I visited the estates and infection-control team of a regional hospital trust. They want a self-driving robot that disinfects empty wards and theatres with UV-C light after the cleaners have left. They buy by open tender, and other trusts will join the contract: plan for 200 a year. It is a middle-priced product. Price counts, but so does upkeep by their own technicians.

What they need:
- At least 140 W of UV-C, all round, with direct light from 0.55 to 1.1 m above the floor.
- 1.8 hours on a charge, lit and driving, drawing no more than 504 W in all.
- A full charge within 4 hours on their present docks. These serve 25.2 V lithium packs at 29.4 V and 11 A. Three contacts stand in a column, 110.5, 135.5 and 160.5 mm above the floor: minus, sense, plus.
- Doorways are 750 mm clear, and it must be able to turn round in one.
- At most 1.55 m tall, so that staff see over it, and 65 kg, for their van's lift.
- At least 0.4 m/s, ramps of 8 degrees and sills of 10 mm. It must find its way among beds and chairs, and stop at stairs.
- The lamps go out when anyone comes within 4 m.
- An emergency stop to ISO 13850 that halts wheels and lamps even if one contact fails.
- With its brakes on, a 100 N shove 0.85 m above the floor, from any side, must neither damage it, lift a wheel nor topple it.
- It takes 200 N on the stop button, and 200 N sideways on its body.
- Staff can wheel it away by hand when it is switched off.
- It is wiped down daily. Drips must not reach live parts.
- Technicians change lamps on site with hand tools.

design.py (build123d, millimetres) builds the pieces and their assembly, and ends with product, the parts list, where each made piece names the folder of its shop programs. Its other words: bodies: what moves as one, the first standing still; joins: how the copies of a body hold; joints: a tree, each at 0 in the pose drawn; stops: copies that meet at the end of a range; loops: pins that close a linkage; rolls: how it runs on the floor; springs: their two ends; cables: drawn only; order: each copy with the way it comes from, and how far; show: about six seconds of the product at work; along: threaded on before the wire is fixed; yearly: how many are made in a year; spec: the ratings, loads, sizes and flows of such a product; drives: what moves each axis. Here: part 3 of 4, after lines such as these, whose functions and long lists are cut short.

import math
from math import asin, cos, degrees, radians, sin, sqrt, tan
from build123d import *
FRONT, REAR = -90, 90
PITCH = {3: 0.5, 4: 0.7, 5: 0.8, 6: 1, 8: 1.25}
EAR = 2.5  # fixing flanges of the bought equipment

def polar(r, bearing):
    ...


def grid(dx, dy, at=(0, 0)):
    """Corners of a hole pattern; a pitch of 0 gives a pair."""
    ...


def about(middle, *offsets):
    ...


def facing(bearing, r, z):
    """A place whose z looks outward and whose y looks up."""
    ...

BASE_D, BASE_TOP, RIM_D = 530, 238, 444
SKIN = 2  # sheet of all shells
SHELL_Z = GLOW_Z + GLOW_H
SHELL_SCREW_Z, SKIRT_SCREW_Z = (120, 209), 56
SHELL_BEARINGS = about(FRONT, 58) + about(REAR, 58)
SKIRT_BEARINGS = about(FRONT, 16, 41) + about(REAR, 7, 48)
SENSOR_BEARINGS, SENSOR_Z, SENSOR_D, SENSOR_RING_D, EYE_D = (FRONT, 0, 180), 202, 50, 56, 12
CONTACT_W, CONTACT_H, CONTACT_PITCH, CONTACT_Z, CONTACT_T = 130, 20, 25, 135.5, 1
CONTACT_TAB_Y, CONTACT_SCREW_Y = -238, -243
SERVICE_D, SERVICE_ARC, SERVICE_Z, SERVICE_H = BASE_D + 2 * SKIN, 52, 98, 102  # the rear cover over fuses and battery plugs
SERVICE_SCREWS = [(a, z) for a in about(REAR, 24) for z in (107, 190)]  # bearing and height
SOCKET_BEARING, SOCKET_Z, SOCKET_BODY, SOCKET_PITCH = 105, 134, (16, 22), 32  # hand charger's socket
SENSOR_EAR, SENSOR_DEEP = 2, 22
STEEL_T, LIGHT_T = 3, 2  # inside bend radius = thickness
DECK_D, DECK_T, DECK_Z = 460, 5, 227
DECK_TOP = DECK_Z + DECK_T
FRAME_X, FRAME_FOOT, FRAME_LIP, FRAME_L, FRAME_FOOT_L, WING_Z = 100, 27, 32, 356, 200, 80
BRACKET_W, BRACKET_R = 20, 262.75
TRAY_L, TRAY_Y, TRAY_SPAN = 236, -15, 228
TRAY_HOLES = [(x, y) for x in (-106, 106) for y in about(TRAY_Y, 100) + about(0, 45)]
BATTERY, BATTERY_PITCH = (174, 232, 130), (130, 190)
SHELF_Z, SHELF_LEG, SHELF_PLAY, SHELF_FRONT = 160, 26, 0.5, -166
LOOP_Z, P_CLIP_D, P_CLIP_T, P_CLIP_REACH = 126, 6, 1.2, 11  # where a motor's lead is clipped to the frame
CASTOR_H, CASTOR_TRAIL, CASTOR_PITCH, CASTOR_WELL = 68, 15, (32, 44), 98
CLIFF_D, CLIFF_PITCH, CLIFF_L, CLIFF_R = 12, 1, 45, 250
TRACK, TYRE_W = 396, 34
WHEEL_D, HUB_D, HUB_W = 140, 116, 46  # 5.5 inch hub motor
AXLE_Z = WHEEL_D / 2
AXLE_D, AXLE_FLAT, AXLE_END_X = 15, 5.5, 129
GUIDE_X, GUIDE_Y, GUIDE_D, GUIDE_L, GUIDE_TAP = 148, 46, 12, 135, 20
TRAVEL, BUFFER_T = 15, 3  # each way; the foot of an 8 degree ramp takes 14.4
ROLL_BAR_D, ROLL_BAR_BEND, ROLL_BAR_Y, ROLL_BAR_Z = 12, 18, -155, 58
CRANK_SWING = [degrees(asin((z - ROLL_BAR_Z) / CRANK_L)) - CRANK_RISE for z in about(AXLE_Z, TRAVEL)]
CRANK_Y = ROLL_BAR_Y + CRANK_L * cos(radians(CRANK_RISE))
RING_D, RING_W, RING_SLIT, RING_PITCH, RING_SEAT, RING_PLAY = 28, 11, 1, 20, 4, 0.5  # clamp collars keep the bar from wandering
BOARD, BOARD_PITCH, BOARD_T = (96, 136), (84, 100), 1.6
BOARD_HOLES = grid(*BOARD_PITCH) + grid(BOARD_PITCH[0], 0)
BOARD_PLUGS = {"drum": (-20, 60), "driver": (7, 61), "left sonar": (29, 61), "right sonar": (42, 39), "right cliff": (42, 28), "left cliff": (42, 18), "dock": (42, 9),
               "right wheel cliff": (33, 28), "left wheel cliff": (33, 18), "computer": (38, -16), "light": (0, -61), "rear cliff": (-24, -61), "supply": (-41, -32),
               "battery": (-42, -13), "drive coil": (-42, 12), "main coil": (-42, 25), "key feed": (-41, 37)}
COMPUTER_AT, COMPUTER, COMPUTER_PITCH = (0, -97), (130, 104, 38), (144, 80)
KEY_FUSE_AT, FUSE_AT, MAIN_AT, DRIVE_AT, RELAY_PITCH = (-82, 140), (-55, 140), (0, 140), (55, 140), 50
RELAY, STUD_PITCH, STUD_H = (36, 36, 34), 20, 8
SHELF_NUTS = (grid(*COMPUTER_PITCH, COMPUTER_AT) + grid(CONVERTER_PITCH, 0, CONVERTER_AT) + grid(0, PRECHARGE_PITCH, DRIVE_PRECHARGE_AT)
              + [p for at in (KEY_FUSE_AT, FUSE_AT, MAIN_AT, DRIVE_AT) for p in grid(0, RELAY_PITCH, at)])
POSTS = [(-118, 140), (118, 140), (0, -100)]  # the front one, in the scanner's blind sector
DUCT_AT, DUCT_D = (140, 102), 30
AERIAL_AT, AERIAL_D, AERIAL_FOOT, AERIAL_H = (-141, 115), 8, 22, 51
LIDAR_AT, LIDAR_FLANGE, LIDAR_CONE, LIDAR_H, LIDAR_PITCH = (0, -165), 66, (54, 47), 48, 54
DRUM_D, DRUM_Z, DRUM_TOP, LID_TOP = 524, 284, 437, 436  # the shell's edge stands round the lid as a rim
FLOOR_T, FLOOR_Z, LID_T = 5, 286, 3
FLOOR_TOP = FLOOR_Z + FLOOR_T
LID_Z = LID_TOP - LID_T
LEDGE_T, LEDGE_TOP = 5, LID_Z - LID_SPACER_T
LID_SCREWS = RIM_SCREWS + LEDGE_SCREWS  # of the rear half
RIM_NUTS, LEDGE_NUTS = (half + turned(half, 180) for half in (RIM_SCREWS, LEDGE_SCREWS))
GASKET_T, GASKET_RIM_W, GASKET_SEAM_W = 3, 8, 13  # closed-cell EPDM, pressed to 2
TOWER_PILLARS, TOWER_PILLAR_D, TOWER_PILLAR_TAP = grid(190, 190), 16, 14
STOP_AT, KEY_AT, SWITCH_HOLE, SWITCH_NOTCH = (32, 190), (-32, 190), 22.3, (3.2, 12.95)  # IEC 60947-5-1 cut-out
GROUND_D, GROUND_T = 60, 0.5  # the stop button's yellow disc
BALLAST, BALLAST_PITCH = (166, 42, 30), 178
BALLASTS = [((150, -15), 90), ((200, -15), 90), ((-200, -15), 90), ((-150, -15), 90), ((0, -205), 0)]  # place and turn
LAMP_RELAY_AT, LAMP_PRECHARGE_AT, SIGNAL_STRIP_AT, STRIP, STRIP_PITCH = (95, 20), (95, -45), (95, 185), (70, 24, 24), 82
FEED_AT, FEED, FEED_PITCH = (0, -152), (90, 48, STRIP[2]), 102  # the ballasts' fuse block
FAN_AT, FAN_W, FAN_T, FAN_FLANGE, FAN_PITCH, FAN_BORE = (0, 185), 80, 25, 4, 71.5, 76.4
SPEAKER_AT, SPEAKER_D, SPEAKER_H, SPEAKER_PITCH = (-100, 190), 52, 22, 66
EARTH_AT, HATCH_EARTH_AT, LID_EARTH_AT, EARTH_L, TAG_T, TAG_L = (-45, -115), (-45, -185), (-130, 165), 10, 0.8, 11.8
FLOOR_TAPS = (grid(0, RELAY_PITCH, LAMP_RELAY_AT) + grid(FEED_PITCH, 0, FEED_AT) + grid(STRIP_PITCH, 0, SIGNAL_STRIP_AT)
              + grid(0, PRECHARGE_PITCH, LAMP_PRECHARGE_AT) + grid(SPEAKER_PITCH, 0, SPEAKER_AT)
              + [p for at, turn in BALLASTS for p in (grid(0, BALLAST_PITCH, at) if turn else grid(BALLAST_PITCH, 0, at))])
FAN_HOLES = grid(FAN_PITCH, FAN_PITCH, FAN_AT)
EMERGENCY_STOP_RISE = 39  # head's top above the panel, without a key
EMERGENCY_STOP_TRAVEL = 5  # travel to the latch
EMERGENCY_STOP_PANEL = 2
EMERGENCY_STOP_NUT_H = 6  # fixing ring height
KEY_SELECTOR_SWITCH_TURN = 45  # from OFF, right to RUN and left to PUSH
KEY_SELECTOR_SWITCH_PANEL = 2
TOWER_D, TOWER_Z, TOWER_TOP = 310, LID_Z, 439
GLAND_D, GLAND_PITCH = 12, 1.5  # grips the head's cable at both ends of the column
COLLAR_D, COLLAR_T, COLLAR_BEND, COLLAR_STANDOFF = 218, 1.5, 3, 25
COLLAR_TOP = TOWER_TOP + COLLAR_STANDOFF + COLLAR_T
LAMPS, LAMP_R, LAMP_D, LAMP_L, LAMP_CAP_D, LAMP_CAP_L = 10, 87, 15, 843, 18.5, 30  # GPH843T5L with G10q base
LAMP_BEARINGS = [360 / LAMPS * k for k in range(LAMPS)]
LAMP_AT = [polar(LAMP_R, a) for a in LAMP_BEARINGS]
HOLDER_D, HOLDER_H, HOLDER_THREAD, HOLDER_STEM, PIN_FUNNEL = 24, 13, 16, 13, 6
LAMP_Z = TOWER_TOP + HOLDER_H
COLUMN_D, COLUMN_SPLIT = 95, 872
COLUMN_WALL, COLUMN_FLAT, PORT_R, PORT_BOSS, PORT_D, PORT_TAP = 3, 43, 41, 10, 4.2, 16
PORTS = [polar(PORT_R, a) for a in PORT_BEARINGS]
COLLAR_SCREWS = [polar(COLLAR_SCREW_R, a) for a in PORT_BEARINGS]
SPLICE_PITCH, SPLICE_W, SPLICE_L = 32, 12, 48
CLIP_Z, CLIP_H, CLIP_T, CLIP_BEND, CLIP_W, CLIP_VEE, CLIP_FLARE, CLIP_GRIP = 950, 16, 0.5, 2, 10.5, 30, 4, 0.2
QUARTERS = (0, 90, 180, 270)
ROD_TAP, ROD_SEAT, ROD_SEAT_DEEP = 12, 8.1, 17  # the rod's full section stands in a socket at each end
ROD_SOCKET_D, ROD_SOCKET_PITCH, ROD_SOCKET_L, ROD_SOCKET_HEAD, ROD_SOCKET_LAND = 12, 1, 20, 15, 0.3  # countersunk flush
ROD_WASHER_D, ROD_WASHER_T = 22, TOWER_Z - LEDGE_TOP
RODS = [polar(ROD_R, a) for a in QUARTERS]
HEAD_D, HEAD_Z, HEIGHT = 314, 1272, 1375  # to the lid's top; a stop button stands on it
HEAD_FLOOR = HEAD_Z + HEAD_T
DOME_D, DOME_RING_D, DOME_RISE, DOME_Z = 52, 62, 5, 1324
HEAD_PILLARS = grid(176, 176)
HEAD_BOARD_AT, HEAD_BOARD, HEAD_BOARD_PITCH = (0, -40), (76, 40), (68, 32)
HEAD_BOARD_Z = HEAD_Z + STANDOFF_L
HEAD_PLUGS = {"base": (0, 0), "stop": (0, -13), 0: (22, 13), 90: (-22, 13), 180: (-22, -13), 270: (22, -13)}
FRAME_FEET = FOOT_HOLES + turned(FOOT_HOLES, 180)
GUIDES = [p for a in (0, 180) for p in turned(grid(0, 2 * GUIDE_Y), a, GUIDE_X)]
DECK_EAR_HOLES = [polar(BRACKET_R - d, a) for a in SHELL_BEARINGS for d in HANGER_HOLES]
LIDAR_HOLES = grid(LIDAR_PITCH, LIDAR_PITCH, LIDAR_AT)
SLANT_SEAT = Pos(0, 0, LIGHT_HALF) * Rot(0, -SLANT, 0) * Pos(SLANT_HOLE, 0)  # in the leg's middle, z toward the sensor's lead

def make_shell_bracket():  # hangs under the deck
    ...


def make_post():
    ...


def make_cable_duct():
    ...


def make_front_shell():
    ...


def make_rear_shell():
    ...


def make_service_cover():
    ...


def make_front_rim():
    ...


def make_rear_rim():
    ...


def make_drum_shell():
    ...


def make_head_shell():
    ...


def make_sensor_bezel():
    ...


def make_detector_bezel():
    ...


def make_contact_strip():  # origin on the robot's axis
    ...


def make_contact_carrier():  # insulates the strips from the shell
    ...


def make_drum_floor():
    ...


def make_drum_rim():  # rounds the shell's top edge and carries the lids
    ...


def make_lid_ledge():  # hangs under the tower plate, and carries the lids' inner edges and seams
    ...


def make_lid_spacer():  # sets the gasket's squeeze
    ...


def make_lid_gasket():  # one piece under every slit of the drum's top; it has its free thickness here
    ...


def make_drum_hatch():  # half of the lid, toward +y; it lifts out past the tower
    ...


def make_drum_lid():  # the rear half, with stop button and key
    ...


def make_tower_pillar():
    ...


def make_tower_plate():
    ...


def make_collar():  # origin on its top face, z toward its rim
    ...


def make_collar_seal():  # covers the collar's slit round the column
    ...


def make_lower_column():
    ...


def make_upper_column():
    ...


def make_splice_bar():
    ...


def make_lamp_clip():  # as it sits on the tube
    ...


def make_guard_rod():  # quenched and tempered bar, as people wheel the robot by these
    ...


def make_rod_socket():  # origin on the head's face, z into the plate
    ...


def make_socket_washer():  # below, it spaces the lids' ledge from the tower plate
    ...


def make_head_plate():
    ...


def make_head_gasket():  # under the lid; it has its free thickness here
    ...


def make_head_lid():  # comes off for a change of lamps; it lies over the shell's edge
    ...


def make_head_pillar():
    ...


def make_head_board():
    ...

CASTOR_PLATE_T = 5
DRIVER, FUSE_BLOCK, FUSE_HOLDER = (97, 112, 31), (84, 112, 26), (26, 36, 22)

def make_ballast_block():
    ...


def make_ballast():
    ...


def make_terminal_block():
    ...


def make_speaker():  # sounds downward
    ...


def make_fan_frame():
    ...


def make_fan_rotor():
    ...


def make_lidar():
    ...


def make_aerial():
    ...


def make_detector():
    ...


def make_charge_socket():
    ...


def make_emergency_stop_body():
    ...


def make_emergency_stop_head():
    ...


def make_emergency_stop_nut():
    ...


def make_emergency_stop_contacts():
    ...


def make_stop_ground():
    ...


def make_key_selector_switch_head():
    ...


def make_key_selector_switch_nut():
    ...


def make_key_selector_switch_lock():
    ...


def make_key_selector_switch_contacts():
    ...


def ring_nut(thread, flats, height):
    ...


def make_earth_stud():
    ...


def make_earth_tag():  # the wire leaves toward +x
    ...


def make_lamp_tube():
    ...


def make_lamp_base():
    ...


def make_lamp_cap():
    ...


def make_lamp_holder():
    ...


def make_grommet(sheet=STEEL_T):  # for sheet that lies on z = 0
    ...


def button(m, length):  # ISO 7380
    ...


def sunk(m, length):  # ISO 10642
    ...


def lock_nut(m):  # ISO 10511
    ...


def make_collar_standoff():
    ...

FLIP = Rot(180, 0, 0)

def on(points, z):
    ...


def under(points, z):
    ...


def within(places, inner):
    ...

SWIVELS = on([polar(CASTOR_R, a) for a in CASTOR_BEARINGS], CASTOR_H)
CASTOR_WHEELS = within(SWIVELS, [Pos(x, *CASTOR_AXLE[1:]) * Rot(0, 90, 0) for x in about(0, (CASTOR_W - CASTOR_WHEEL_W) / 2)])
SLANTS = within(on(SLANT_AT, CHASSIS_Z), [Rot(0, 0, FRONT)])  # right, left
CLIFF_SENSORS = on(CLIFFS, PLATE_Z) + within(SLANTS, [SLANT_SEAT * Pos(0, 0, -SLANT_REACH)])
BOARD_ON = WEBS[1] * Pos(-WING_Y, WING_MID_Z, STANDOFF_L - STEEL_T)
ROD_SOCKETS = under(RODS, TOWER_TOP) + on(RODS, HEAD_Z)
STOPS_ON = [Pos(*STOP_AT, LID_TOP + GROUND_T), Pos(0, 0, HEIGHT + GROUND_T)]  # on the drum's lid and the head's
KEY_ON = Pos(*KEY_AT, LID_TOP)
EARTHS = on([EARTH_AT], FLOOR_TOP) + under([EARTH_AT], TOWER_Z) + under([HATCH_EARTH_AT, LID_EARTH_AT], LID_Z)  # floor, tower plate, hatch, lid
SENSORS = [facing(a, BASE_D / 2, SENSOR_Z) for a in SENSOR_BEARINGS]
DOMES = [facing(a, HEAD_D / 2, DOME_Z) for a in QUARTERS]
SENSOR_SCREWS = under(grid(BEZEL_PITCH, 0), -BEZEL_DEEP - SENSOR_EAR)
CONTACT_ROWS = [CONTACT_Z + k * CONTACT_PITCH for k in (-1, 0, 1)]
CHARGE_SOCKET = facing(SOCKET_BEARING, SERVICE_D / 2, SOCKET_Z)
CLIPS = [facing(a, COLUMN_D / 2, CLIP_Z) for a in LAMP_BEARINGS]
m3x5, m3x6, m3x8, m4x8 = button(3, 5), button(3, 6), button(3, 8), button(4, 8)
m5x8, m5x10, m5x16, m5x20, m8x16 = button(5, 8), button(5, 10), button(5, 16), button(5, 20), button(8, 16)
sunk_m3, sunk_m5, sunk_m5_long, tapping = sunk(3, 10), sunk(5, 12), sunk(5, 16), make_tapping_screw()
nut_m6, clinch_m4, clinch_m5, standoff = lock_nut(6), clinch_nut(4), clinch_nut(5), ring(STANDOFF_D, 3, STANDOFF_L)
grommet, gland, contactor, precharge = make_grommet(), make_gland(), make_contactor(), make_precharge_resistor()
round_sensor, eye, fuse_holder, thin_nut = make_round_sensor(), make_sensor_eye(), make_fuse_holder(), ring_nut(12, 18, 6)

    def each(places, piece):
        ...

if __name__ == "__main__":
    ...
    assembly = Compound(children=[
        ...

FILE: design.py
        *each([Rot(0, 0, a) * Pos(BRACKET_R, 0, DECK_Z) for a in SHELL_BEARINGS], make_shell_bracket()),  # Shell bracket
        *each(under(DECK_EAR_HOLES, DECK_Z - STEEL_T), clinch_m4),  # Shell bracket nut
        *each(on(DECK_EAR_HOLES, DECK_TOP), button(4, 12)),  # Shell bracket screw
        *each([facing(a, BRACKET_R - STEEL_T, z) * FLIP for a in SHELL_BEARINGS for z in SHELL_SCREW_Z], clinch_m5),  # Shell nut
        *each(on(POSTS, DECK_TOP), make_post()),  # Post
        *each(under(POSTS, DECK_Z), m8x16),  # Lower post screw
        Pos(*DUCT_AT, DECK_TOP) * make_cable_duct(),  # Cable duct-1
        Pos(*LIDAR_AT, DECK_TOP) * make_lidar(),  # Lidar-1
        *each(on(LIDAR_HOLES, DECK_TOP + 4), m3x8),  # Lidar screw
        Pos(*AERIAL_AT, DECK_TOP) * make_aerial(),  # Aerial-1
        Pos(*AERIAL_AT, DECK_Z) * FLIP * nut_m6,  # Aerial nut-1

        Pos(0, 0, SHELL_Z) * make_front_shell(),  # Front shell-1

        Pos(0, 0, BASE_TOP - SKIN) * make_front_rim(),  # Front rim-1
        Pos(0, 0, SHELL_Z) * make_rear_shell(),  # Rear shell-1
        Pos(0, 0, BASE_TOP - SKIN) * make_rear_rim(),  # Rear rim-1
        *each([facing(a, BASE_D / 2, z) for a in SHELL_BEARINGS for z in SHELL_SCREW_Z], m5x8),  # Shell screw
        *each(SENSORS, make_sensor_bezel()),  # Sensor bezel
        SENSORS[0] * round_sensor,  # Camera-1
        SENSORS[0] * eye,  # Camera lens-1
        *each(SENSORS[1:], round_sensor),  # Sonar
        *each(SENSORS[1:], eye),  # Sonar transducer
        *each(within(SENSORS, SENSOR_SCREWS), tapping),  # Sensor screw
        Pos(0, 0, CONTACT_Z) * make_contact_carrier(),  # Contact carrier-1
        *each([Pos(0, 0, z) for z in CONTACT_ROWS], make_contact_strip()),  # Contact strip
        *each([Pos(s * CONTACT_W / 2, CONTACT_SCREW_Y, z) * Rot(0, s * 90, 0) for z in CONTACT_ROWS for s in (-1, 1)], tapping),  # Contact screw
        *each([facing(a, BASE_D / 2 - SKIN - 0.02, z) * FLIP for a, z in SERVICE_SCREWS], clinch_m4),  # Service nut
        Pos(0, 0, SERVICE_Z) * make_service_cover(),  # Service cover-1
        *each([facing(a, SERVICE_D / 2, z) for a, z in SERVICE_SCREWS], m4x8),  # Service screw
        CHARGE_SOCKET * make_charge_socket(),  # Charge socket-1
        *each(within([CHARGE_SOCKET], on(grid(0, SOCKET_PITCH), EAR)), button(3, 10)),  # Socket screw
        *each(within([CHARGE_SOCKET], under(grid(0, SOCKET_PITCH), -SKIN - 0.02)), lock_nut(3)),  # Socket nut

        Pos(0, 0, FLOOR_Z) * make_drum_floor(),  # Drum floor-1
        Pos(0, 0, DRUM_Z) * make_drum_shell(),  # Drum shell-1
        *each(on(POSTS, FLOOR_TOP), m8x16),  # Upper post screw
        *each(on(TOWER_PILLARS, FLOOR_TOP), make_tower_pillar()),  # Tower pillar
        *each(under(TOWER_PILLARS, FLOOR_Z), m5x16),  # Tower pillar screw
        Pos(0, 0, LEDGE_TOP - LEDGE_T) * make_drum_rim(),  # Drum rim-1
        *each(under(RIM_NUTS, LEDGE_TOP - LEDGE_T), clinch_m4),  # Rim nut
        *each([Pos(*at, FLOOR_TOP) * Rot(0, 0, turn) for at, turn in BALLASTS], make_ballast()),  # Ballast
        Pos(*LAMP_RELAY_AT, FLOOR_TOP) * contactor,  # Lamp contactor-1
        Pos(*LAMP_PRECHARGE_AT, FLOOR_TOP) * precharge,  # Precharge resistor-1
        Pos(*FEED_AT, FLOOR_TOP) * make_ballast_block(),  # Ballast block-1
        Pos(*SIGNAL_STRIP_AT, FLOOR_TOP) * make_terminal_block(),  # Signal block-1
        Pos(*SPEAKER_AT, FLOOR_TOP) * make_speaker(),  # Speaker-1
        *each(on(FLOOR_TAPS, FLOOR_TOP + EAR), m4x8),  # Drum screw
        *each(EARTHS, make_earth_stud()),  # Earth stud
        *each(within(EARTHS, [Pos(0, 0, TAG_T)]), make_earth_tag()),  # Earth tag
        *each(within(EARTHS, [Pos(0, 0, 2 * TAG_T)]), lock_nut(4)),  # Earth nut
        Pos(*FAN_AT, FLOOR_TOP) * make_fan_frame(),  # Fan frame-1
        Pos(*FAN_AT, FLOOR_TOP) * make_fan_rotor(),  # Fan rotor-1
        *each(on(FAN_HOLES, FLOOR_TOP + FAN_T), button(4, 30)),  # Fan screw
        Pos(0, 0, LEDGE_TOP - LEDGE_T) * make_lid_ledge(),  # Lid ledge-1
        *each(under(LEDGE_NUTS, LEDGE_TOP - LEDGE_T), clinch_m4),  # Ledge nut
        *each(on(RIM_NUTS + LEDGE_NUTS, LEDGE_TOP), make_lid_spacer()),  # Lid spacer
        Pos(0, 0, LEDGE_TOP) * make_lid_gasket(),  # Lid gasket-1
        Pos(0, 0, LID_Z) * make_drum_lid(),  # Drum lid-1
        Pos(0, 0, LID_Z) * Rot(0, 0, 180) * make_drum_hatch(),  # Drum hatch-1
        *each(on(RIM_NUTS + LEDGE_NUTS, LID_TOP), sunk(4, 16)),  # Drum lid screw
        *each(within(STOPS_ON, [Pos(0, 0, -GROUND_T)]), make_stop_ground()),  # Stop ground
        *each(STOPS_ON, make_emergency_stop_body()),  # Stop switch
        *each(STOPS_ON, make_emergency_stop_head()),  # Stop button
        *each(within(STOPS_ON, [Pos(0, 0, EMERGENCY_STOP_PANEL - LID_T - GROUND_T)]), make_emergency_stop_nut()),  # Stop nut
        *each(STOPS_ON, make_emergency_stop_contacts()),  # Stop contacts
        KEY_ON * make_key_selector_switch_head(),  # Key switch-1
        KEY_ON * make_key_selector_switch_lock(),  # Key-1
        Pos(*KEY_AT, LID_Z + KEY_SELECTOR_SWITCH_PANEL) * make_key_selector_switch_nut(),  # Key nut-1
        KEY_ON * make_key_selector_switch_contacts(),  # Key contacts-1

        Pos(0, 0, TOWER_Z) * make_tower_plate(),  # Tower plate-1
        *each(on(TOWER_PILLARS, TOWER_TOP), sunk_m5_long),  # Tower screw
        Pos(0, 0, TOWER_Z) * FLIP * gland,  # Tower gland-1
        *each(on(LAMP_AT, TOWER_TOP), make_lamp_holder()),  # Lamp holder
        *each(under(LAMP_AT, TOWER_Z), ring_nut(HOLDER_THREAD, 22, 5)),  # Holder nut
        *each(on(COLLAR_SCREWS, TOWER_TOP), make_collar_standoff()),  # Collar standoff
        Pos(0, 0, COLLAR_TOP) * FLIP * make_collar(),  # Collar-1
        *each(on(LAMP_AT, COLLAR_TOP - COLLAR_T), make_grommet(COLLAR_T)),  # Collar grommet
        Pos(0, 0, COLLAR_TOP) * make_collar_seal(),  # Collar seal-1
        *each(on(COLLAR_SCREWS, COLLAR_TOP), m3x6),  # Collar screw
        Pos(0, 0, TOWER_TOP) * make_lower_column(),  # Lower column-1
        Pos(0, 0, COLUMN_SPLIT) * make_upper_column(),  # Upper column-1
        *each(under(PORTS, TOWER_Z), m5x16),  # Column foot screw
        *each([facing(a, COLUMN_FLAT - STEEL_T, COLUMN_SPLIT) for a in QUARTERS], make_splice_bar()),  # Splice bar
        *each([facing(a, COLUMN_D / 2, COLUMN_SPLIT - SPLICE_PITCH / 2) for a in QUARTERS], m3x8),  # Lower splice screw
        *each([facing(a, COLUMN_D / 2, COLUMN_SPLIT + SPLICE_PITCH / 2) for a in QUARTERS], m3x8),  # Upper splice screw
        *each(CLIPS, make_lamp_clip()),  # Lamp clip
        *each(within(CLIPS, [Pos(0, 0, CLIP_T)]), m3x5),  # Clip screw
        *each(on(RODS, TOWER_TOP - ROD_SEAT_DEEP), make_guard_rod()),  # Guard rod
        *each(ROD_SOCKETS, make_rod_socket()),  # Rod socket
        *each(under(RODS, TOWER_Z) + on(RODS, HEAD_FLOOR), make_socket_washer()),  # Socket washer
        *each(within(ROD_SOCKETS, [Pos(0, 0, ROD_SOCKET_L)]), button(4, 12)),  # Rod screw
        *each(under(RODS, LEDGE_TOP - LEDGE_T), thin_nut),  # Lower rod nut
        *each(on(LAMP_AT, LAMP_Z), make_lamp_tube()),  # Lamp tube
        *each(on(LAMP_AT, LAMP_Z), make_lamp_base()),  # Lamp base
        *each(on(LAMP_AT, LAMP_Z), make_lamp_cap()),  # Lamp cap

        Pos(0, 0, HEAD_Z) * make_head_plate(),  # Head plate-1
        Pos(0, 0, HEAD_Z) * make_head_shell(),  # Head shell-1
        *each(on(RODS, HEAD_FLOOR + ROD_WASHER_T), thin_nut),  # Upper rod nut
        *each(on(PORTS, HEAD_FLOOR), m5x16),  # Column head screw
        *each(on(LAMP_AT, HEAD_Z), grommet),  # Head grommet
        Pos(0, 0, HEAD_FLOOR) * gland,  # Head gland-1
        Pos(0, 0, HEAD_Z) * FLIP * ring_nut(GLAND_D, 17, 5),  # Gland nut-1
        *each(on(HEAD_PILLARS, HEAD_FLOOR), make_head_pillar()),  # Head pillar
        *each(under(HEAD_PILLARS, HEAD_Z), sunk_m3),  # Head pillar screw
        *each(on(grid(*HEAD_BOARD_PITCH, HEAD_BOARD_AT), HEAD_Z), standoff),  # Head standoff
        Pos(*HEAD_BOARD_AT, HEAD_BOARD_Z) * make_head_board(),  # Head board-1
        *each(on(grid(*HEAD_BOARD_PITCH, HEAD_BOARD_AT), HEAD_BOARD_Z + BOARD_T), m3x6),  # Head board screw
        *each(DOMES, make_detector_bezel()),  # Detector bezel
        *each(DOMES, make_detector()),  # Detector
        *each(within(DOMES, SENSOR_SCREWS), tapping),  # Detector screw
        Pos(0, 0, HEIGHT - LID_T) * make_head_lid(),  # Head lid-1
        Pos(0, 0, HEIGHT - LID_T - GASKET_T) * make_head_gasket(),  # Head gasket-1
        *each(on(HEAD_PILLARS, HEIGHT), sunk_m3),  # Head lid screw
    ])


# ---------------------------------------------------------------- the product

WHITE, BLACK, GREY = "#e9eaee paint", "#15171d paint", "#c9ccd3 paint"
STEEL, SHEET, BAR = "mild steel S235", "aluminium 5052-H32", "aluminium 6061-T6"
HUB_MOTOR = "hub servo motor 5.5 inch, 24 V 100 W, 5 N m, with Hall sensors, 1024-line encoder, spring brake and high-grip tread (65 Shore A, friction 0.8)"
CASTOR = "twin-wheel AGV castor 50, tapped plate, 60 kg"
LAMP = "UV-C lamp GPH843T5L, 4 pins, 41 W"
FAN = "axial fan 80 x 80 x 25, 24 V 2.4 W"
CAMERA, SONAR = "time-of-flight depth camera, 100 degrees, 0.1 to 4 m, USB 5 V 2 W", "ultrasonic range sensor 5 V 0.1 W"
STOP, KEY = "emergency stop button 22 mm, 30 mm head, twist release, 2 NC", "panel key switch 22 mm, 3 positions, maintained, 2 NO"
CONTACTOR = "DC contactor 50 A, coil 24 V 2 W, for 18 to 32 V"
MIRRORED_CONTACTOR = CONTACTOR + ", with mirror contact"


def made(name, material, finish, **more):
    return {name: {"folder": name.lower().replace(" ", "_").replace("-", "_"), "material": material, "finish": finish, **more}}


def unit(name, sold_as, material, finish, grams, **more):
    return {name: {"bought": sold_as, "material": material, "finish": finish, "grams": grams, **more}}


def standard(sold_as, *names, **more):
    return {name: {"bought": sold_as, **more} for name in names}


def thread(male, d, pitch, z0, z1, points=((0, 0),)):
    return [{"male": male, "d": d, "pitch": pitch, "from": [x, y, z0], "to": [x, y, z1]} for x, y in points]


def copies(name, count, start=0):
    return [f"{name}-{start + k + 1}" for k in range(count)]


def share(name, count, k):
    """The copies that belong to the k-th of several like groups."""
    return copies(name, count, k * count)


def put(names, way=(0, 0, 1), travel=30, **more):
    return {"put": [names] if isinstance(names, str) else names, "from": list(way), "travel": travel, **more}


def first(names):
    return {"put": [names] if isinstance(names, str) else names}


def group(name, *steps):
    return {"group": name, "steps": list(steps)}


def outward(bearing):
    return [*polar(1, bearing), 0]


def inward(bearing):
    return outward(bearing + 180)


BELOW = (0, 0, -1)
PIECES = {
    **made("Bottom plate", STEEL, BLACK), **made("Castor bridge", STEEL, BLACK), **made("Side frame", STEEL, BLACK),
    **made("Skirt bracket", STEEL, "zinc steel"), **made("Shell bracket", STEEL, "zinc steel"), **made("Spring bridge", STEEL, "zinc steel"),
    **made("Battery tray", STEEL, BLACK), **made("Shelf", STEEL, "zinc steel"), **made("Axle cap", STEEL, "zinc steel"),
    **made("Guide shaft", "hardened shaft steel", "ground steel"), **made("Buffer", "rubber NBR", "black rubber"),
    **made("Wheel carrier", BAR, "aluminium"), **made("Spring", "spring steel", "blackened steel"), **made("Spring guide", "acetal (POM)", "white plastic"),
    **made("Anti-roll bar", "structural steel S355", "zinc steel"), **made("Bar bearing", "acetal (POM)", "white plastic"), **made("Bearing cover", STEEL, "zinc steel"),
    **made("Shelf rail", STEEL, BLACK), **made("Deck", SHEET, "#262a35 paint"), **made("Post", BAR, BLACK), **made("Cable duct", "acetal (POM)", "black plastic"),
    **made("Skirt", SHEET, WHITE), **made("Front shell", SHEET, WHITE), **made("Front rim", SHEET, WHITE), **made("Rear shell", SHEET, WHITE), **made("Rear rim", SHEET, WHITE),
    **made("Sensor bezel", "ASA", "#e9eaee plastic"), **made("Detector bezel", "ASA", "#dfe3ea plastic"),
    **made("Contact carrier", "PA12", "#e9eaee plastic"), **made("Contact strip", "brass C260", "silver"),
    **made("Drum floor", SHEET, WHITE), **made("Drum shell", SHEET, WHITE), **made("Drum rim", SHEET, WHITE),
    **made("Drum lid", SHEET, WHITE), **made("Drum hatch", SHEET, WHITE), **made("Lid ledge", SHEET, "aluminium"), **made("Lid gasket", "foam", "#c9ccd3 rubber"),
    **made("Tower pillar", BAR, "aluminium"), **made("Head pillar", BAR, "aluminium"),
    **made("Tower plate", SHEET, WHITE), **made("Collar", SHEET, GREY),
    **made("Lower column", "aluminium 6063-T6", "aluminium"), **made("Upper column", "aluminium 6063-T6", "aluminium"),
    **made("Splice bar", STEEL, "zinc steel"), **made("Lamp clip", "stainless spring steel 301", "stainless steel", flexible=True),
    **made("Guard rod", "alloy steel 42CrMo4", "chrome"), **made("Socket washer", STEEL, "zinc steel"),
    **made("Rod socket", "stainless steel 303", "stainless steel"),
    **made("Head plate", SHEET, WHITE), **made("Head shell", SHEET, WHITE), **made("Head lid", SHEET, WHITE),
    **made("Head gasket", "foam", "#c9ccd3 rubber"), **made("Collar seal", "silicone rubber", "grey rubber", flexible=True),
    **made("Controller board", "FR4", "green plastic"), **made("Head board", "FR4", "green plastic"),
    **made("Cliff bracket", STEEL, "zinc steel"), **made("Lid spacer", SHEET, "aluminium"), **made("Service cover", SHEET, WHITE),

    **unit("Motor axle", HUB_MOTOR, "steel", "steel", 110), **unit("Motor stator", HUB_MOTOR, "electrical steel and copper", "copper", 950),
    **unit("Motor encoder", HUB_MOTOR, "FR4", "green plastic", 20), **unit("Motor brake", HUB_MOTOR, "steel", "blackened steel", 340),
    **unit("Motor bearing", HUB_MOTOR, "bearing steel", "ground steel", 30), **unit("Motor rotor", HUB_MOTOR, "aluminium, steel ring and magnets", "dark grey paint", 950),
    **unit("Tyre", HUB_MOTOR, "polyurethane", "black rubber", 200),
    **unit("Castor mount", CASTOR, "steel", "zinc steel", 150, threads=thread(False, 5, PITCH[5], 0, -CASTOR_PLATE_T, grid(*CASTOR_PITCH))),
    **unit("Castor fork", CASTOR, "steel", BLACK, 190), **unit("Castor wheel", CASTOR, "PA6", "black plastic", 28),
    **unit("Ball bush", "linear ball bush 12 x 21 x 57, long, 657 N", "bearing steel", "ground steel", 80),
    **unit("Bar collar", "two-piece clamp collar 12 x 28 x 11, M4", "steel", "blackened steel", 17,
           threads=thread(False, 4, PITCH[4], RING_SLIT / 2, RING_PITCH / 2 - 1, [(0, -RING_PITCH / 2)])),
    **unit("Battery", "lithium-ion battery 25.2 V 38 Ah, with BMS protection, thermistor, diode-blocked charge port, gauge on isolated RS-485 and a dry charger contact",
           "steel case", "#2c4f8f paint", 6500, threads=thread(False, 5, PITCH[5], 0, 10, grid(*BATTERY_PITCH))),
    **unit("Computer", "fanless industrial computer with Wi-Fi and attitude sensor, 12 V 15 W", "aluminium", "dark grey paint", 850),
    **unit("Converter", "DC-DC converter 24 V to 12 V, 5 A", "aluminium", "aluminium", 110),
    **unit("Motor driver", "two-axis servo driver 24 V, 2 x 15 A, RS-485, with separate logic supply, safe-torque-off input, stall stop and two high-side brake outputs "
           "that hold at half voltage", "aluminium", "black paint", 450),
    **unit("Main fuse", "bolt-down fuse 40 A 32 V in its holder", "PA6-GF30", "black plastic", 50),
    **unit("Key fuse", "blade fuse 2 A 32 V in a bolt-down holder", "PA6-GF30", "black plastic", 35),
    **unit("Fuse block", "blade fuse block with negative bus, 32 V, fuses 30, 20, 5 and 3 A", "PC", "black plastic", 250),
    **unit("Main contactor", CONTACTOR, "PBT-GF30", "black plastic", 130),
    **unit("Drive contactor", MIRRORED_CONTACTOR, "PBT-GF30", "black plastic", 140), **unit("Lamp contactor", MIRRORED_CONTACTOR, "PBT-GF30", "black plastic", 140),
    **unit("Precharge resistor", "wirewound resistor 47 ohm 25 W, aluminium-housed", "aluminium", "aluminium", 16),
    **unit("Cliff sensor", "photoelectric sensor M12 x 1, background suppression to 150 mm, 24 V 0.4 W, NPN", "brass, nickel-plated", "steel", 25,
           threads=thread(True, CLIFF_D, CLIFF_PITCH, 0, CLIFF_L)),
    **unit("Lidar", "laser scanner 270 degrees, 20 m, 12 V 4 W", "PC", "#0c0c10 plastic", 220),
    **unit("Aerial", "Wi-Fi stub aerial, M6 stud", "TPE", "black plastic", 15, threads=thread(True, 6, PITCH[6], 0, -DECK_T - 8)),
    **unit("Camera", CAMERA, "ABS", "#141c26 plastic", 45), **unit("Camera lens", CAMERA, "glass", "#a9c6d6 plastic", 1),
    **unit("Sonar", SONAR, "ABS", "#141c26 plastic", 40), **unit("Sonar transducer", SONAR, "aluminium", "aluminium", 2),
    **unit("Detector", "passive infrared motion sensor with dome lens, 5 V 0.01 W, 5 m, output closed while powered and at rest", "HDPE", "#101a26 plastic", 35),
    **unit("Light strip", "LED strip in a side-lit diffuser, 24 V 8 W", "PVC", "#10e8e0 plastic", 180),
    **unit("Deck seal", "self-adhesive foam tape 6 x 5.5", "foam", "black rubber", 8),
    **unit("Charge socket", "panel socket XT60, 30 A", "PA6", "dark grey plastic", 14),
    **unit("Ballast", "electronic preheat ballast 24 V DC (20 to 30 V), 89 W input for two 41 W lamps, with isolated output, enable input, lamps-lit contact and thermal cut-out",
           "steel case", "white paint", 290),
    **unit("Ballast block", "blade fuse block with negative bus, earth way and four signal ways, 32 V 40 A, five fuses 7.5 A", "PC", "black plastic", 150),
    **unit("Signal block", "three-tier terminal block, 21 ways, 250 V 10 A", "PA6", "grey plastic", 60),
    **unit("Earth stud", "weld stud M4 x 10, aluminium", "aluminium", "aluminium", 0.4, threads=thread(True, 4, PITCH[4], TAG_T, EARTH_L)),
    **unit("Earth tag", "crimp ring terminal M4, bare, 1.5-2.5 mm2", "copper, tinned", "tin", 0.7),
    **unit("Lead clip", "nylon P-clip 6 mm, 10 wide, M4, black", "PA6", "black plastic", 0.7, flexible=True),
    **unit("Gland nut", "lock nut M12 x 1.5, polyamide", "PA6-GF30", "grey plastic", 1, threads=thread(False, GLAND_D, GLAND_PITCH, 0, 5)),
    **unit("Speaker", "boxed loudspeaker 52, 8 ohm 3 W", "ABS", "black plastic", 60),
    **unit("Fan frame", FAN, "PBT-GF30", "black plastic", 44), **unit("Fan rotor", FAN, "PBT-GF30", "dark grey plastic", 30),
    **unit("Stop switch", STOP, "PA6", "black plastic", 14, threads=thread(True, 22, 1.5, -13, -0.5)),
    **unit("Stop button", STOP, "PA6", "red plastic", 9), **unit("Stop contacts", STOP, "PA6", "grey plastic", 28),
    **unit("Stop nut", STOP, "PA6", "grey plastic", 4, threads=thread(False, 22, 1.5, -EMERGENCY_STOP_PANEL - EMERGENCY_STOP_NUT_H, -EMERGENCY_STOP_PANEL)),
    **unit("Stop ground", "yellow legend disc 60, for a 22 mm stop button", "aluminium", "yellow paint", 3),
    **unit("Key switch", KEY, "PA6", "black plastic", 12, threads=thread(True, 22, 1.5, -KEY_SELECTOR_SWITCH_PANEL, -16)),
    **unit("Key", KEY, "zinc alloy", "chrome", 24), **unit("Key contacts", KEY, "PA6", "grey plastic", 31),
    **unit("Key nut", KEY, "PA6", "grey plastic", 2.5, threads=thread(False, 22, 1.5, -KEY_SELECTOR_SWITCH_PANEL, -KEY_SELECTOR_SWITCH_PANEL - 5)),
    **unit("Lamp tube", LAMP, "quartz glass", "#3cefff plastic", 80), **unit("Lamp base", LAMP, "ceramic", "#dde2e8 plastic", 16),
    **unit("Lamp cap", LAMP, "ceramic", "#dde2e8 plastic", 14),
    **unit("Lamp holder", "lamp holder G10q, M16 x 1.5, 600 V 2 A", "ceramic", "white plastic", 20, threads=thread(True, HOLDER_THREAD, 1.5, 0, -HOLDER_STEM)),
    **unit("Holder nut", "lock nut M16 x 1.5, polyamide", "PA6-GF30", "grey plastic", 2, threads=thread(False, HOLDER_THREAD, 1.5, 0, 5)),
    **unit("Frame grommet", "silicone grommet 25 x 18.5, 3 mm panel", "silicone", "grey rubber", 2, flexible=True),
    **unit("Head grommet", "silicone grommet 25 x 18.5, 3 mm panel", "silicone", "grey rubber", 2, flexible=True),
    **unit("Collar grommet", "silicone grommet 25 x 18.5, 1.5 mm panel", "silicone", "grey rubber", 2, flexible=True),
    **unit("Collar standoff", "brass spacer with stud, M3 x 25", "brass", "brass", 5.6,
           threads=thread(True, 3, PITCH[3], 0, -6) + thread(False, 3, PITCH[3], COLLAR_STANDOFF, COLLAR_STANDOFF - 6)),

    # Screws in metal are set with medium-strength thread locker.
    **standard("ISO7380 M3x5", "Clip screw", finish="stainless steel"), **standard("ISO7380 M3x6", "Controller screw", "Collar screw", "Head board screw", finish="stainless steel"),
    **standard("ISO7380 M3x8", "Lidar screw", "Lower splice screw", "Upper splice screw", finish="blackened steel"), **standard("ISO7380 M3x10", "Socket screw"),
    **standard("ISO7380 M4x6", "Tray screw"), **standard("ISO7380 M4x8", "Shelf screw", "Wing screw", "Lead clip screw", "Drum screw", "Service screw"),
    **standard("ISO7380 M4x10", "Cliff bracket screw"),
    **standard("ISO7380 M4x12", "Shell bracket screw", "Rod screw"), **standard("ISO7380 M4x30", "Fan screw"), **standard("ISO7380 M5x8", "Frame screw", "Skirt bracket screw"),
    **standard("ISO7380 M5x8", "Skirt screw", "Shell screw", "Battery screw", finish="blackened steel"), **standard("ISO7380 M5x10", "Castor screw", "Castor bridge screw"),
    **standard("ISO7380 M5x16", "Tower pillar screw", "Column foot screw", "Column head screw"), **standard("ISO7380 M6x12", "Tie screw"),
    **standard("ISO7380 M5x20", "Lower shaft screw", "Upper shaft screw", finish="blackened steel"), **standard("ISO7380 M8x16", "Lower post screw", "Upper post screw"),
    **standard("ISO10642 M3x10", "Head pillar screw", "Head lid screw", finish="stainless steel"), **standard("ISO10642 M4x16", "Drum lid screw", finish="stainless steel"),
    **standard("ISO10642 M5x12", "Deck screw", finish="blackened steel"), **standard("ISO10642 M5x16", "Tower screw", finish="stainless steel"),
    **standard("ISO4762 M4x12", "Bar collar screw"), **standard("ISO4762 M5x20", "Cap screw"),
    **standard("TAPPING 2.9x9.5", "Sensor screw", "Contact screw", "Detector screw"), **standard("ISO7089 M12", "Spring washer"),
    **standard("ISO10511 M3", "Socket nut"), **standard("ISO10511 M4", "Earth nut"), **standard("ISO7040 M6", "Aerial nut"),
    **standard("ISO4035 M12x1", "Lower rod nut", "Upper rod nut", "Cliff sensor nut"), **standard("ISO4762 M5x50", "Bearing screw", finish="blackened steel"),
    **unit("Shaft washer", "large or penny washer ISO7093 M5, 15 x 1, zinc steel", "steel", "zinc steel", 1.2),
    **standard("CLINCH M4", "Shelf nut", "Frame nut", "Lead clip nut", "Shell bracket nut", "Rim nut", "Ledge nut", "Cliff bracket nut", "Service nut"),
    **standard("CLINCH M5", "Deck nut", "Skirt nut", "Shell nut"), **standard("CLINCH M6", "Tie nut"),
    **standard("STANDOFF M3x10", "Controller standoff", "Head standoff"), **standard("GLAND M12", "Tower gland", "Head gland"),
}

# The robot drives toward -y, so its left wheel is the one at +x.
HANDS, CASTOR_NAMES = ("left", "right"), ("front", "rear left", "rear right")


def motor_fixed(k):
    return [f"Motor {part}-{k + 1}" for part in ("axle", "stator", "encoder", "brake")]


def motor_turning(k):
    return [f"Motor rotor-{k + 1}", f"Tyre-{k + 1}", *share("Motor bearing", 2, k)]


BODIES, JOINTS, STOPS = {"chassis": ["Bottom plate-1"], "fan": ["Fan rotor-1"], "key": ["Key-1"], "stop button": ["Stop button-1"], "head stop button": ["Stop button-2"]}, [], []
BODIES["anti-roll bar"] = ["Anti-roll bar-1", *copies("Bar collar", 4), *copies("Bar collar screw", 4)]
LOOPS = [{"between": [f"{hand} carrier", "anti-roll bar"], "type": "slot", "at": [x, CRANK_Y, AXLE_Z], "axis": [1, 0, 0], "along": [0, 1, 0]} for hand, x in zip(HANDS, (GUIDE_X, -GUIDE_X))]
for k, hand in enumerate(HANDS):
    at = [(TRACK / 2, -TRACK / 2)[k], 0, AXLE_Z]
    BODIES[f"{hand} carrier"] = [f"Wheel carrier-{k + 1}", f"Axle cap-{k + 1}", *share("Cap screw", 4, k), *share("Ball bush", 2, k), *share("Spring washer", 2, k), *motor_fixed(k)]
    BODIES[f"{hand} wheel"] = motor_turning(k)
    JOINTS += [{"name": f"{hand} springing", "type": "slide", "on": "chassis", "moves": f"{hand} carrier", "at": [*GUIDES[2 * k], AXLE_Z], "axis": [0, 0, 1], "range": [-TRAVEL, TRAVEL]},
               {"name": f"{hand} wheel", "type": "hinge", "on": f"{hand} carrier", "moves": f"{hand} wheel", "at": at, "axis": [1, 0, 0]}]
    STOPS += [{"joint": f"{hand} springing", "at": -TRAVEL, "between": [f"Wheel carrier-{k + 1}", f"Buffer-{2 * k + 1}"]},
              {"joint": f"{hand} springing", "at": TRAVEL, "between": [f"Spring washer-{2 * k + 1}", f"Spring guide-{2 * k + 1}"]}]
for k, name in enumerate(CASTOR_NAMES):
    BODIES[f"{name} fork"] = [f"Castor fork-{k + 1}"]
    JOINTS.append({"name": f"{name} swivel", "type": "hinge", "on": "chassis", "moves": f"{name} fork", "at": list(SWIVELS[k].position), "axis": [0, 0, 1]})
    for n in (1, 2):
        BODIES[f"{name} roller {n}"] = [f"Castor wheel-{2 * k + n}"]
        JOINTS.append({"name": f"{name} roller {n}", "type": "hinge", "on": f"{name} fork", "moves": f"{name} roller {n}", "at": list(CASTOR_WHEELS[2 * k + n - 1].position), "axis": [1, 0, 0]})
JOINTS += [{"name": "anti-roll bar", "type": "hinge", "on": "chassis", "moves": "anti-roll bar", "at": [0, ROLL_BAR_Y, ROLL_BAR_Z], "axis": [1, 0, 0], "range": CRANK_SWING},
           {"name": "fan", "type": "hinge", "on": "chassis", "moves": "fan", "at": [*FAN_AT, FLOOR_TOP + FAN_T / 2], "axis": [0, 0, 1]},
           {"name": "key", "type": "hinge", "on": "chassis", "moves": "key", "at": [*KEY_AT, LID_TOP], "axis": [0, 0, 1], "range": about(0, KEY_SELECTOR_SWITCH_TURN)},
           {"name": "stop button", "type": "slide", "on": "chassis", "moves": "stop button", "at": [*STOP_AT, LID_TOP + EMERGENCY_STOP_RISE], "axis": [0, 0, -1],
            "range": [0, EMERGENCY_STOP_TRAVEL]},
           {"name": "head stop button", "type": "slide", "on": "chassis", "moves": "head stop button", "at": [0, 0, HEIGHT + EMERGENCY_STOP_RISE], "axis": [0, 0, -1],
            "range": [0, EMERGENCY_STOP_TRAVEL]}]

RIM_SPACERS, LEDGE_SPACERS = copies("Lid spacer", len(RIM_NUTS)), copies("Lid spacer", len(LEDGE_NUTS), len(RIM_NUTS))
JOINS = [
    *[[f"{side} rim-1", f"{side} shell-1", "weld"] for side in ("Front", "Rear")], ["Drum floor-1", "Drum shell-1", "weld"], ["Head plate-1", "Head shell-1", "weld"],  # TIG, stitched inside
    ["Drum rim-1", "Drum shell-1", "weld"], *[[f"Shelf rail-{k}", f"Side frame-{k}", "weld"] for k in (1, 2)],  # from below: the rim all round, the rails stitched
    *[[stud, sheet, "weld"] for stud, sheet in zip(copies("Earth stud", 4), ("Drum floor-1", "Tower plate-1", "Drum hatch-1", "Drum lid-1"))],  # by capacitor discharge, masked when painted
    *[[c, "Shelf-1", "press"] for c in copies("Tie nut", 4) + copies("Shelf nut", len(SHELF_NUTS))],
    *[[c, "Drum rim-1", "press"] for c in copies("Rim nut", len(RIM_NUTS))], *[[c, "Lid ledge-1", "press"] for c in copies("Ledge nut", len(LEDGE_NUTS))],
    *[[c, "Drum rim-1", "glue"] for c in RIM_SPACERS], *[[c, "Lid ledge-1", "glue"] for c in LEDGE_SPACERS],  # so that they stay when a lid is off
    *[[c, "Rear shell-1", "press"] for c in copies("Service nut", 4)], *[[c, f"Cliff bracket-{k + 1}", "press"] for k in (0, 1) for c in share("Cliff bracket nut", 2, k)],
    *[[c, f"Side frame-{k + 1}", "press"] for k in (0, 1) for c in share("Deck nut", 3, k) + share("Lead clip nut", 1, k)],
    *[[c, "Side frame-1", "press"] for c in copies("Frame nut", 8)], *[[c, "Side frame-2", "press"] for c in copies("Controller standoff", len(BOARD_HOLES))],
    *[[f"Skirt nut-{k + 1}", f"Skirt bracket-{k + 1}", "press"] for k in range(8)],
    *[[c, f"Shell bracket-{k + 1}", "press"] for k in range(4) for c in share("Shell nut", 2, k) + share("Shell bracket nut", 2, k)],
    *[[c, "Head plate-1", "press"] for c in copies("Head standoff", 4)],
    *[[f"Ball bush-{k + 1}", f"Wheel carrier-{k // 2 + 1}", "glue"] for k in range(4)],  # retaining compound; each lies between a shoulder and the spring's washer
    *[[f"Motor axle-{k}", f"Axle cap-{k}", "clamp"] for k in (1, 2)], *[["Anti-roll bar-1", c, "clamp"] for c in copies("Bar collar", 4)],
    *[[c, "Front shell-1", "glue"] for c in copies("Sensor bezel", 3) + ["Contact carrier-1"]],  # structural acrylic
    *[[c, "Head shell-1", "glue"] for c in copies("Detector bezel", 4)],
    ["Light strip-1", "Skirt-1", "glue"], ["Deck seal-1", "Deck-1", "glue"], ["Lid gasket-1", "Lid ledge-1", "glue"],
    ["Head gasket-1", "Head lid-1", "glue"], ["Collar seal-1", "Collar-1", "glue"],
    *[[c, "Bottom plate-1", "glue"] for c in copies("Buffer", 4)],
    *[[f"Lamp base-{k + 1}", f"Lamp holder-{k + 1}", "press"] for k in range(LAMPS)],  # the pins plug into sprung contacts and pull out by hand
    *[[f"Lamp tube-{k + 1}", f"Lamp {end}-{k + 1}", "glue"] for k in range(LAMPS) for end in ("base", "cap")],  # cemented by the lamp's maker
    *[[f"Lamp tube-{k + 1}", f"Lamp clip-{k + 1}", "clamp"] for k in range(LAMPS)],
]


def radially(name, bearings, count=1, way=outward):
    return [put(share(name, count, k), way(a), 15) for k, a in enumerate(bearings)]


def sensor_steps(name, bezel_copy, parts, screws, bearing):
    return [group(name, first(bezel_copy), put(parts, inward(bearing)), put(screws, inward(bearing), 12)), put("@" + name, inward(bearing), 10)]


def earth_steps(k, way):
    return [put(f"Earth {part}-{k}", way, 15) for part in ("stud", "tag", "nut")]


def slide_in(names, lift, bearing, travel):
    """Comes in level, and is set down at the end."""
    return {"put": names, "path": [[0, 0, lift], [*polar(travel, bearing), 0]]}


def castor_steps(k, way):
    name = f"{CASTOR_NAMES[k]} castor"
    parts = [f"Castor mount-{k + 1}", f"Castor fork-{k + 1}", *share("Castor wheel", 2, k)]
    return [group(name, first(f"Castor bridge-{k + 1}"), put(parts, BELOW, 40), put(share("Castor screw", 4, k))),
            slide_in(["@" + name], 45, way, 120), put(share("Castor bridge screw", 4, k))]


# Shelf and base are wired before the deck goes on, and the drum through its open top once the tower stands.
# Covers, lids, shelf, battery, wheels and lamps each come out again by themselves; battery and wheels with the robot on blocks.
ORDER = [first("Bottom plate-1"), *castor_steps(1, REAR), *castor_steps(2, REAR)]
for k, hand in enumerate(HANDS):
    inserts = [f"Lead clip nut-{k + 1}", *(copies("Frame nut", 8), copies("Controller standoff", len(BOARD_HOLES)))[k]]
    ORDER += [group(f"{hand} frame", first(f"Side frame-{k + 1}"), put(f"Shelf rail-{k + 1}", inward(180 * k)), put(share("Deck nut", 3, k), BELOW, 10), put(inserts, inward(180 * k), 15)),
              put(f"@{hand} frame")]

ORDER += [
    put(copies("Frame screw", len(FRAME_FEET))), *radially("Lead clip", (0, 180)), *radially("Lead clip screw", (0, 180)),
    group("shelf", first("Shelf-1"), put(copies("Shelf nut", len(SHELF_NUTS)), BELOW), *radially("Tie nut", (0, 180), 2, inward),
          put(["Computer-1", "Converter-1", "Key fuse-1", "Main fuse-1", "Main contactor-1", "Drive contactor-1", "Precharge resistor-2"]), put(copies("Shelf screw", len(SHELF_NUTS)))),
    put("@shelf", outward(REAR), FRAME_L + 100),
    put(copies("Guide shaft", 4)), put(copies("Shaft washer", 4), BELOW), put(copies("Lower shaft screw", 4), BELOW), put(copies("Buffer", 4), travel=GUIDE_L + 5),
    put(copies("Wheel carrier", 2), travel=GUIDE_L), put(copies("Ball bush", 4), travel=GUIDE_L),  # the bushes are bonded in line with their shafts
    group("anti-roll bar", first("Anti-roll bar-1"),
          *[put([f"Bar {part}-{k}" for k in pair], way) for part in ("collar", "collar screw") for pair, way in (((1, 3), (0, 0, 1)), ((2, 4), BELOW))],
          put(["Bar bearing-1", "Bar bearing-3"], BELOW), put(["Bar bearing-2", "Bar bearing-4"]), put(copies("Bearing cover", 2))),
    put("@anti-roll bar", outward(FRONT), 220), put(copies("Bearing screw", 4), BELOW, 55), *castor_steps(0, FRONT),
    put(copies("Cliff sensor", 3)), put(copies("Cliff sensor nut", 3), travel=CLIFF_L)]
for k, place in enumerate(SLANTS):
    name, back = f"floor sensor {k + 1}", Plane(place * SLANT_SEAT).z_dir
    ORDER += [group(name, first(f"Cliff bracket-{k + 1}"), put(share("Cliff bracket nut", 2, k), travel=5), put(f"Cliff sensor-{k + 4}", back, CLIFF_L),
                    put(f"Cliff sensor nut-{2 * k + 4}", back), put(f"Cliff sensor nut-{2 * k + 5}", -back)),
              slide_in(["@" + name], 2, FRONT, 120), put(share("Cliff bracket screw", 2, k), BELOW)]
for k, a in enumerate(SKIRT_BEARINGS, 1):
    ORDER += [group(f"skirt bracket {k}", first(f"Skirt bracket-{k}"), put(f"Skirt nut-{k}", inward(a), 10)), put(f"@skirt bracket {k}")]
ORDER += [
    put(copies("Skirt bracket screw", 8)),
    # With the carriers down the springs are pressed 3, so the upper screws take hold first and draw the bridges home.
    put(copies("Spring washer", 4), travel=65), put(copies("Spring", 4), travel=65), put(copies("Spring guide", 4), travel=55),
    put(copies("Spring bridge", 2), travel=100), put(copies("Upper shaft screw", 4)), *radially("Tie screw", (0, 180), 2), *radially("Frame grommet", (0, 180), 2),
    put(["Motor driver-1", "Fuse block-1"], outward(0)), put(copies("Wing screw", 8), outward(0), 12),
    put("Controller board-1", outward(180)), put(copies("Controller screw", len(BOARD_HOLES)), outward(180), 12),
    put("Skirt-1", travel=200), *radially("Skirt screw", SKIRT_BEARINGS), put("Light strip-1", travel=160),
    group("deck", first("Deck-1"),
          *[step for k, a in enumerate(SHELL_BEARINGS) for step in (
              group(f"shell bracket {k + 1}", first(f"Shell bracket-{k + 1}"), put(share("Shell bracket nut", 2, k), BELOW, 5), put(share("Shell nut", 2, k), inward(a), 10)),
              put(f"@shell bracket {k + 1}", BELOW))],
          put(copies("Shell bracket screw", 8)), put(copies("Post", 3)), put(copies("Lower post screw", 3), BELOW), put("Aerial-1"), put("Aerial nut-1", BELOW), put("Deck seal-1"),
          put("Lidar-1"), put(copies("Lidar screw", 4))),
    put("@deck", travel=130), put(copies("Deck screw", 6)), put("Cable duct-1"),
    group("drum", first("Drum shell-1"), group("rim", first("Drum rim-1"), put(copies("Rim nut", len(RIM_NUTS)), BELOW)), put("@rim"),
          put("Drum floor-1", BELOW), *earth_steps(1, (0, 0, 1)), put(RIM_SPACERS),
          put([*copies("Ballast", 5), "Lamp contactor-1", "Precharge resistor-1", "Ballast block-1", "Signal block-1", "Speaker-1"], travel=150),
          put(copies("Drum screw", len(FLOOR_TAPS))), put(["Fan frame-1", "Fan rotor-1"], travel=150), put(copies("Fan screw", 4), travel=35),
          put(copies("Tower pillar", 4), travel=150), put(copies("Tower pillar screw", 4), BELOW)),
    put("@drum"), put(copies("Upper post screw", 3)),
    group("tower", first("Tower plate-1"), *earth_steps(2, BELOW), put("Tower gland-1", BELOW), put(copies("Lamp holder", LAMPS)), put(copies("Holder nut", LAMPS), BELOW),
          put(share("Rod socket", 4, 0)), put(share("Socket washer", 4, 0), BELOW),
          group("ledge", first("Lid ledge-1"), put(copies("Ledge nut", len(LEDGE_NUTS)), BELOW), put(LEDGE_SPACERS), put("Lid gasket-1")),
          put("@ledge", BELOW), put(copies("Lower rod nut", 4), BELOW),
          put(copies("Collar standoff", 4)), put("Collar-1"), put(copies("Collar grommet", LAMPS)), put(copies("Collar screw", 4)),
          put("Lower column-1"), put("Collar seal-1"), put(copies("Column foot screw", 4), BELOW), put(copies("Splice bar", 4)), *radially("Lower splice screw", QUARTERS),
          put("Upper column-1"), *radially("Upper splice screw", QUARTERS), *radially("Lamp clip", LAMP_BEARINGS), *radially("Clip screw", LAMP_BEARINGS),
          put(copies("Guard rod", 4)), put(share("Rod screw", 4, 0), BELOW)),
    put("@tower"), put(copies("Tower screw", 4)),
    group("head", first("Head plate-1"), put("Head shell-1"), put(copies("Head standoff", 4), BELOW), put(copies("Head grommet", LAMPS)), put("Head gland-1"), put("Gland nut-1", BELOW),
          put(share("Rod socket", 4, 1), BELOW), put(share("Socket washer", 4, 1)), put(copies("Upper rod nut", 4)),
          put(copies("Head pillar", 4)), put(copies("Head pillar screw", 4), BELOW)),
    put("@head"), put(copies("Column head screw", 4)), put(share("Rod screw", 4, 1)),
    *[step for k, a in enumerate(QUARTERS) for step in sensor_steps(f"detector {k + 1}", f"Detector bezel-{k + 1}", f"Detector-{k + 1}", share("Detector screw", 2, k), a)],
    put("Head board-1", travel=100), put(copies("Head board screw", 4)),
    group("drum lid", first("Drum lid-1"), *earth_steps(4, BELOW), put("Stop ground-1"), put(["Stop switch-1", "Stop button-1"]), put(["Key switch-1", "Key-1"]),
          put(["Stop nut-1", "Key nut-1"], BELOW), put(["Stop contacts-1", "Key contacts-1"], BELOW)),
    group("drum hatch", first("Drum hatch-1"), *earth_steps(3, BELOW)),
    slide_in(["@drum lid"], 55, REAR, 280), slide_in(["@drum hatch"], 20, FRONT, 280), put(copies("Drum lid screw", 2 * len(LID_SCREWS))),
    *[step for k in (0, 1) for step in (put(motor_fixed(k) + motor_turning(k), BELOW, WHEEL_D), put(f"Axle cap-{k + 1}", BELOW, 40), put(share("Cap screw", 4, k), BELOW))],
    group("battery", first("Battery tray-1"), put("Battery-1"), put(copies("Battery screw", 4), BELOW)), put("@battery", BELOW, 140), put(copies("Tray screw", len(TRAY_HOLES)), BELOW),
    group("front cover", first("Front shell-1"), put("Front rim-1"),
          group("contacts", first("Contact carrier-1"), put(copies("Contact strip", 3), outward(FRONT)),
                put([f"Contact screw-{n}" for n in (1, 3, 5)], outward(180), 12), put([f"Contact screw-{n}" for n in (2, 4, 6)], outward(0), 12)),
          put("@contacts", inward(FRONT)),
          *sensor_steps("camera", "Sensor bezel-1", ["Camera-1", "Camera lens-1"], share("Sensor screw", 2, 0), FRONT),
          *[step for k in (1, 2) for step in sensor_steps(f"sonar {k}", f"Sensor bezel-{k + 1}", [f"Sonar-{k}", f"Sonar transducer-{k}"], share("Sensor screw", 2, k), SENSOR_BEARINGS[k])]),
    group("rear cover", first("Rear shell-1"), put("Rear rim-1"), *radially("Service nut", [a for a, _ in SERVICE_SCREWS], way=inward)),
    slide_in(["@front cover"], 4, FRONT, 340), slide_in(["@rear cover"], 4, REAR, 240), *radially("Shell screw", SHELL_BEARINGS, 2),
    group("service cover", first("Service cover-1"),
          put("Charge socket-1", outward(SOCKET_BEARING)), put(copies("Socket screw", 2), outward(SOCKET_BEARING)), put(copies("Socket nut", 2), inward(SOCKET_BEARING))),
    put("@service cover", outward(REAR), 60), *radially("Service screw", [a for a, _ in SERVICE_SCREWS]),
    # A lamp goes straight down: its base opens the clip by the flared tabs, and is turned until the pins drop into their funnels.
    *[put([f"Lamp {part}-{k + 1}" for part in ("tube", "base", "cap")], travel=HEIGHT - LAMP_Z + 20) for k in range(LAMPS)],
    group("head lid", first("Head lid-1"), put("Head gasket-1", BELOW), put("Stop ground-2"), put(["Stop switch-2", "Stop button-2"]),
          put("Stop nut-2", BELOW), put("Stop contacts-2", BELOW)),
    put("@head lid"), put(copies("Head lid screw", 4)),
]


def lead(d, colour, *corners, start=()):
    """A cable on the chassis along a line of corners, each rounded to a little over three diameters."""
    points = [Vector(c) for c in corners]
    ways = [(b - a).normalized() for a, b in zip(points, points[1:])]
    through = [(points[0], ways[0])]
    for corner, before, after in zip(points[1:], ways, ways[1:]):
        run = 3.3 * d * tan(radians(before.get_angle(after)) / 2)
        through += [(corner - before * run, before), (corner + after * run, after)]
    through.append((points[-1], ways[-1]))
    return {"d": d, "finish": f"{colour} rubber", "through": [*start, *[["chassis", list(p), list(w)] for p, w in through]]}


def plug(name, reach, *corners):
    """Straight out of a socket of the controller board, then on in that plane through corners (y, z)."""
    socket, bend = ((BOARD_ON * Pos(*BOARD_PLUGS[name], BOARD_T + out)).position for out in (0, reach))
    return tuple(socket), tuple(bend), *[(bend.X, y, z) for y, z in corners]


def cliff(k, reach):
    """Straight into the end of a floor sensor."""
    return [tuple((CLIFF_SENSORS[k] * Pos(0, 0, CLIFF_L + out)).position) for out in (reach, 0)]


def tab(row, d):
    """Soldered to a dock strip's tab."""
    return [(TAB_X - d / 2, y, CONTACT_ROWS[row] + TAB_UP) for y in (CONTACT_SCREW_Y, -215)]


def head_plug(name, z):
    x, y = (a + b for a, b in zip(HEAD_BOARD_AT, HEAD_PLUGS[name]))
    return (x, y, z), (x, y, HEAD_BOARD_Z + BOARD_T)


def terminal(block, dx, dy, z):
    """Down into a terminal block of the drum, from height z."""
    return (block[0] + dx, block[1] + dy, z), (block[0] + dx, block[1] + dy, FLOOR_TOP + STRIP[2])


def ballast_plug(k, along, z):
    (x, y), turn = BALLASTS[k]
    dx, dy = polar(along, turn)
    return (x + dx, y + dy, z), (x + dx, y + dy, FLOOR_TOP + BALLAST[2])


def axle_exit(k):
    """The motor's lead leaves the axle and turns up in a loop that rolls with the springing."""
    s, body = (1, -1)[k], f"{HANDS[k]} carrier"
    return [[body, [s * AXLE_END_X, 0, AXLE_Z], [-s, 0, 0]], [body, [s * (LOOP_X + 1), LOOP_Y, AXLE_Z], [0, 1, 0]]]


def earth_lead(k, dx, dy, z, *corners):
    """From the tag on an earth stud to the earth way of the ballasts' fuse block."""
    x, y, height = (EARTHS[k] * Pos(TAG_L, 0, TAG_T + 2)).position
    bend = x + 18
    return lead(3, "green", (x, y, height), (bend, y, height), (bend, y, z), *[(*at, z) for at in corners], *terminal(FEED_AT, dx, dy, z))


def detector_lead(bearing):
    """Passes between the lamps, so that each can be drawn up."""
    round_lamp = [(*polar(LAMP_R, bearing - 180 / LAMPS * cos(radians(bearing))), DOME_Z)] if bearing in LAMP_BEARINGS else []
    return lead(3, "white", (*polar(DOME_BACK, bearing), DOME_Z), (*polar(DOME_BACK - 20, bearing), DOME_Z), *round_lamp, *head_plug(bearing, DOME_Z))


PACK_FRONT, PACK_REAR = about(TRAY_Y, BATTERY[1] / 2)
BUS_X, DRIVER_X, LOOP_X, LOOP_Y = FRAME_X + FUSE_BLOCK[2], FRAME_X + DRIVER[2], FRAME_X + P_CLIP_T + P_CLIP_D / 2, 28
TAB_X, TAB_UP = -CONTACT_W / 2, 6.5
STUD_Z, FUSE_Z, LAMP_STUD_Z = SHELF_Z + RELAY[2] + 5, SHELF_Z + FUSE_HOLDER[2] + 5, FLOOR_TOP + RELAY[2] + 5
FEED_REAR, FEED_Z = FEED_AT[1] + FEED[1] / 2, FLOOR_TOP + FEED[2] / 2
PC_X, PC_FRONT, PC_Z = COMPUTER[0] / 2, COMPUTER_AT[1] - COMPUTER[1] / 2, SHELF_Z + 18
COIL_Y = MAIN_AT[1] + RELAY[1] / 2
SENSOR_BACK, DOME_BACK = BASE_D / 2 - SENSOR_DEEP, HEAD_D / 2 - SENSOR_DEEP
PAIR = (("red", -1.5), ("black", 1.5))
LAMP_FEEDS = [(0, 9, -30), (0, 0, 10), (1, 1, 45), (1, 2, 70), (2, 3, 70), (2, 4, 45), (3, 5, 10), (3, 6, -30), (4, 7, -40), (4, 8, 40)]  # ballast, lamp, place on the ballast
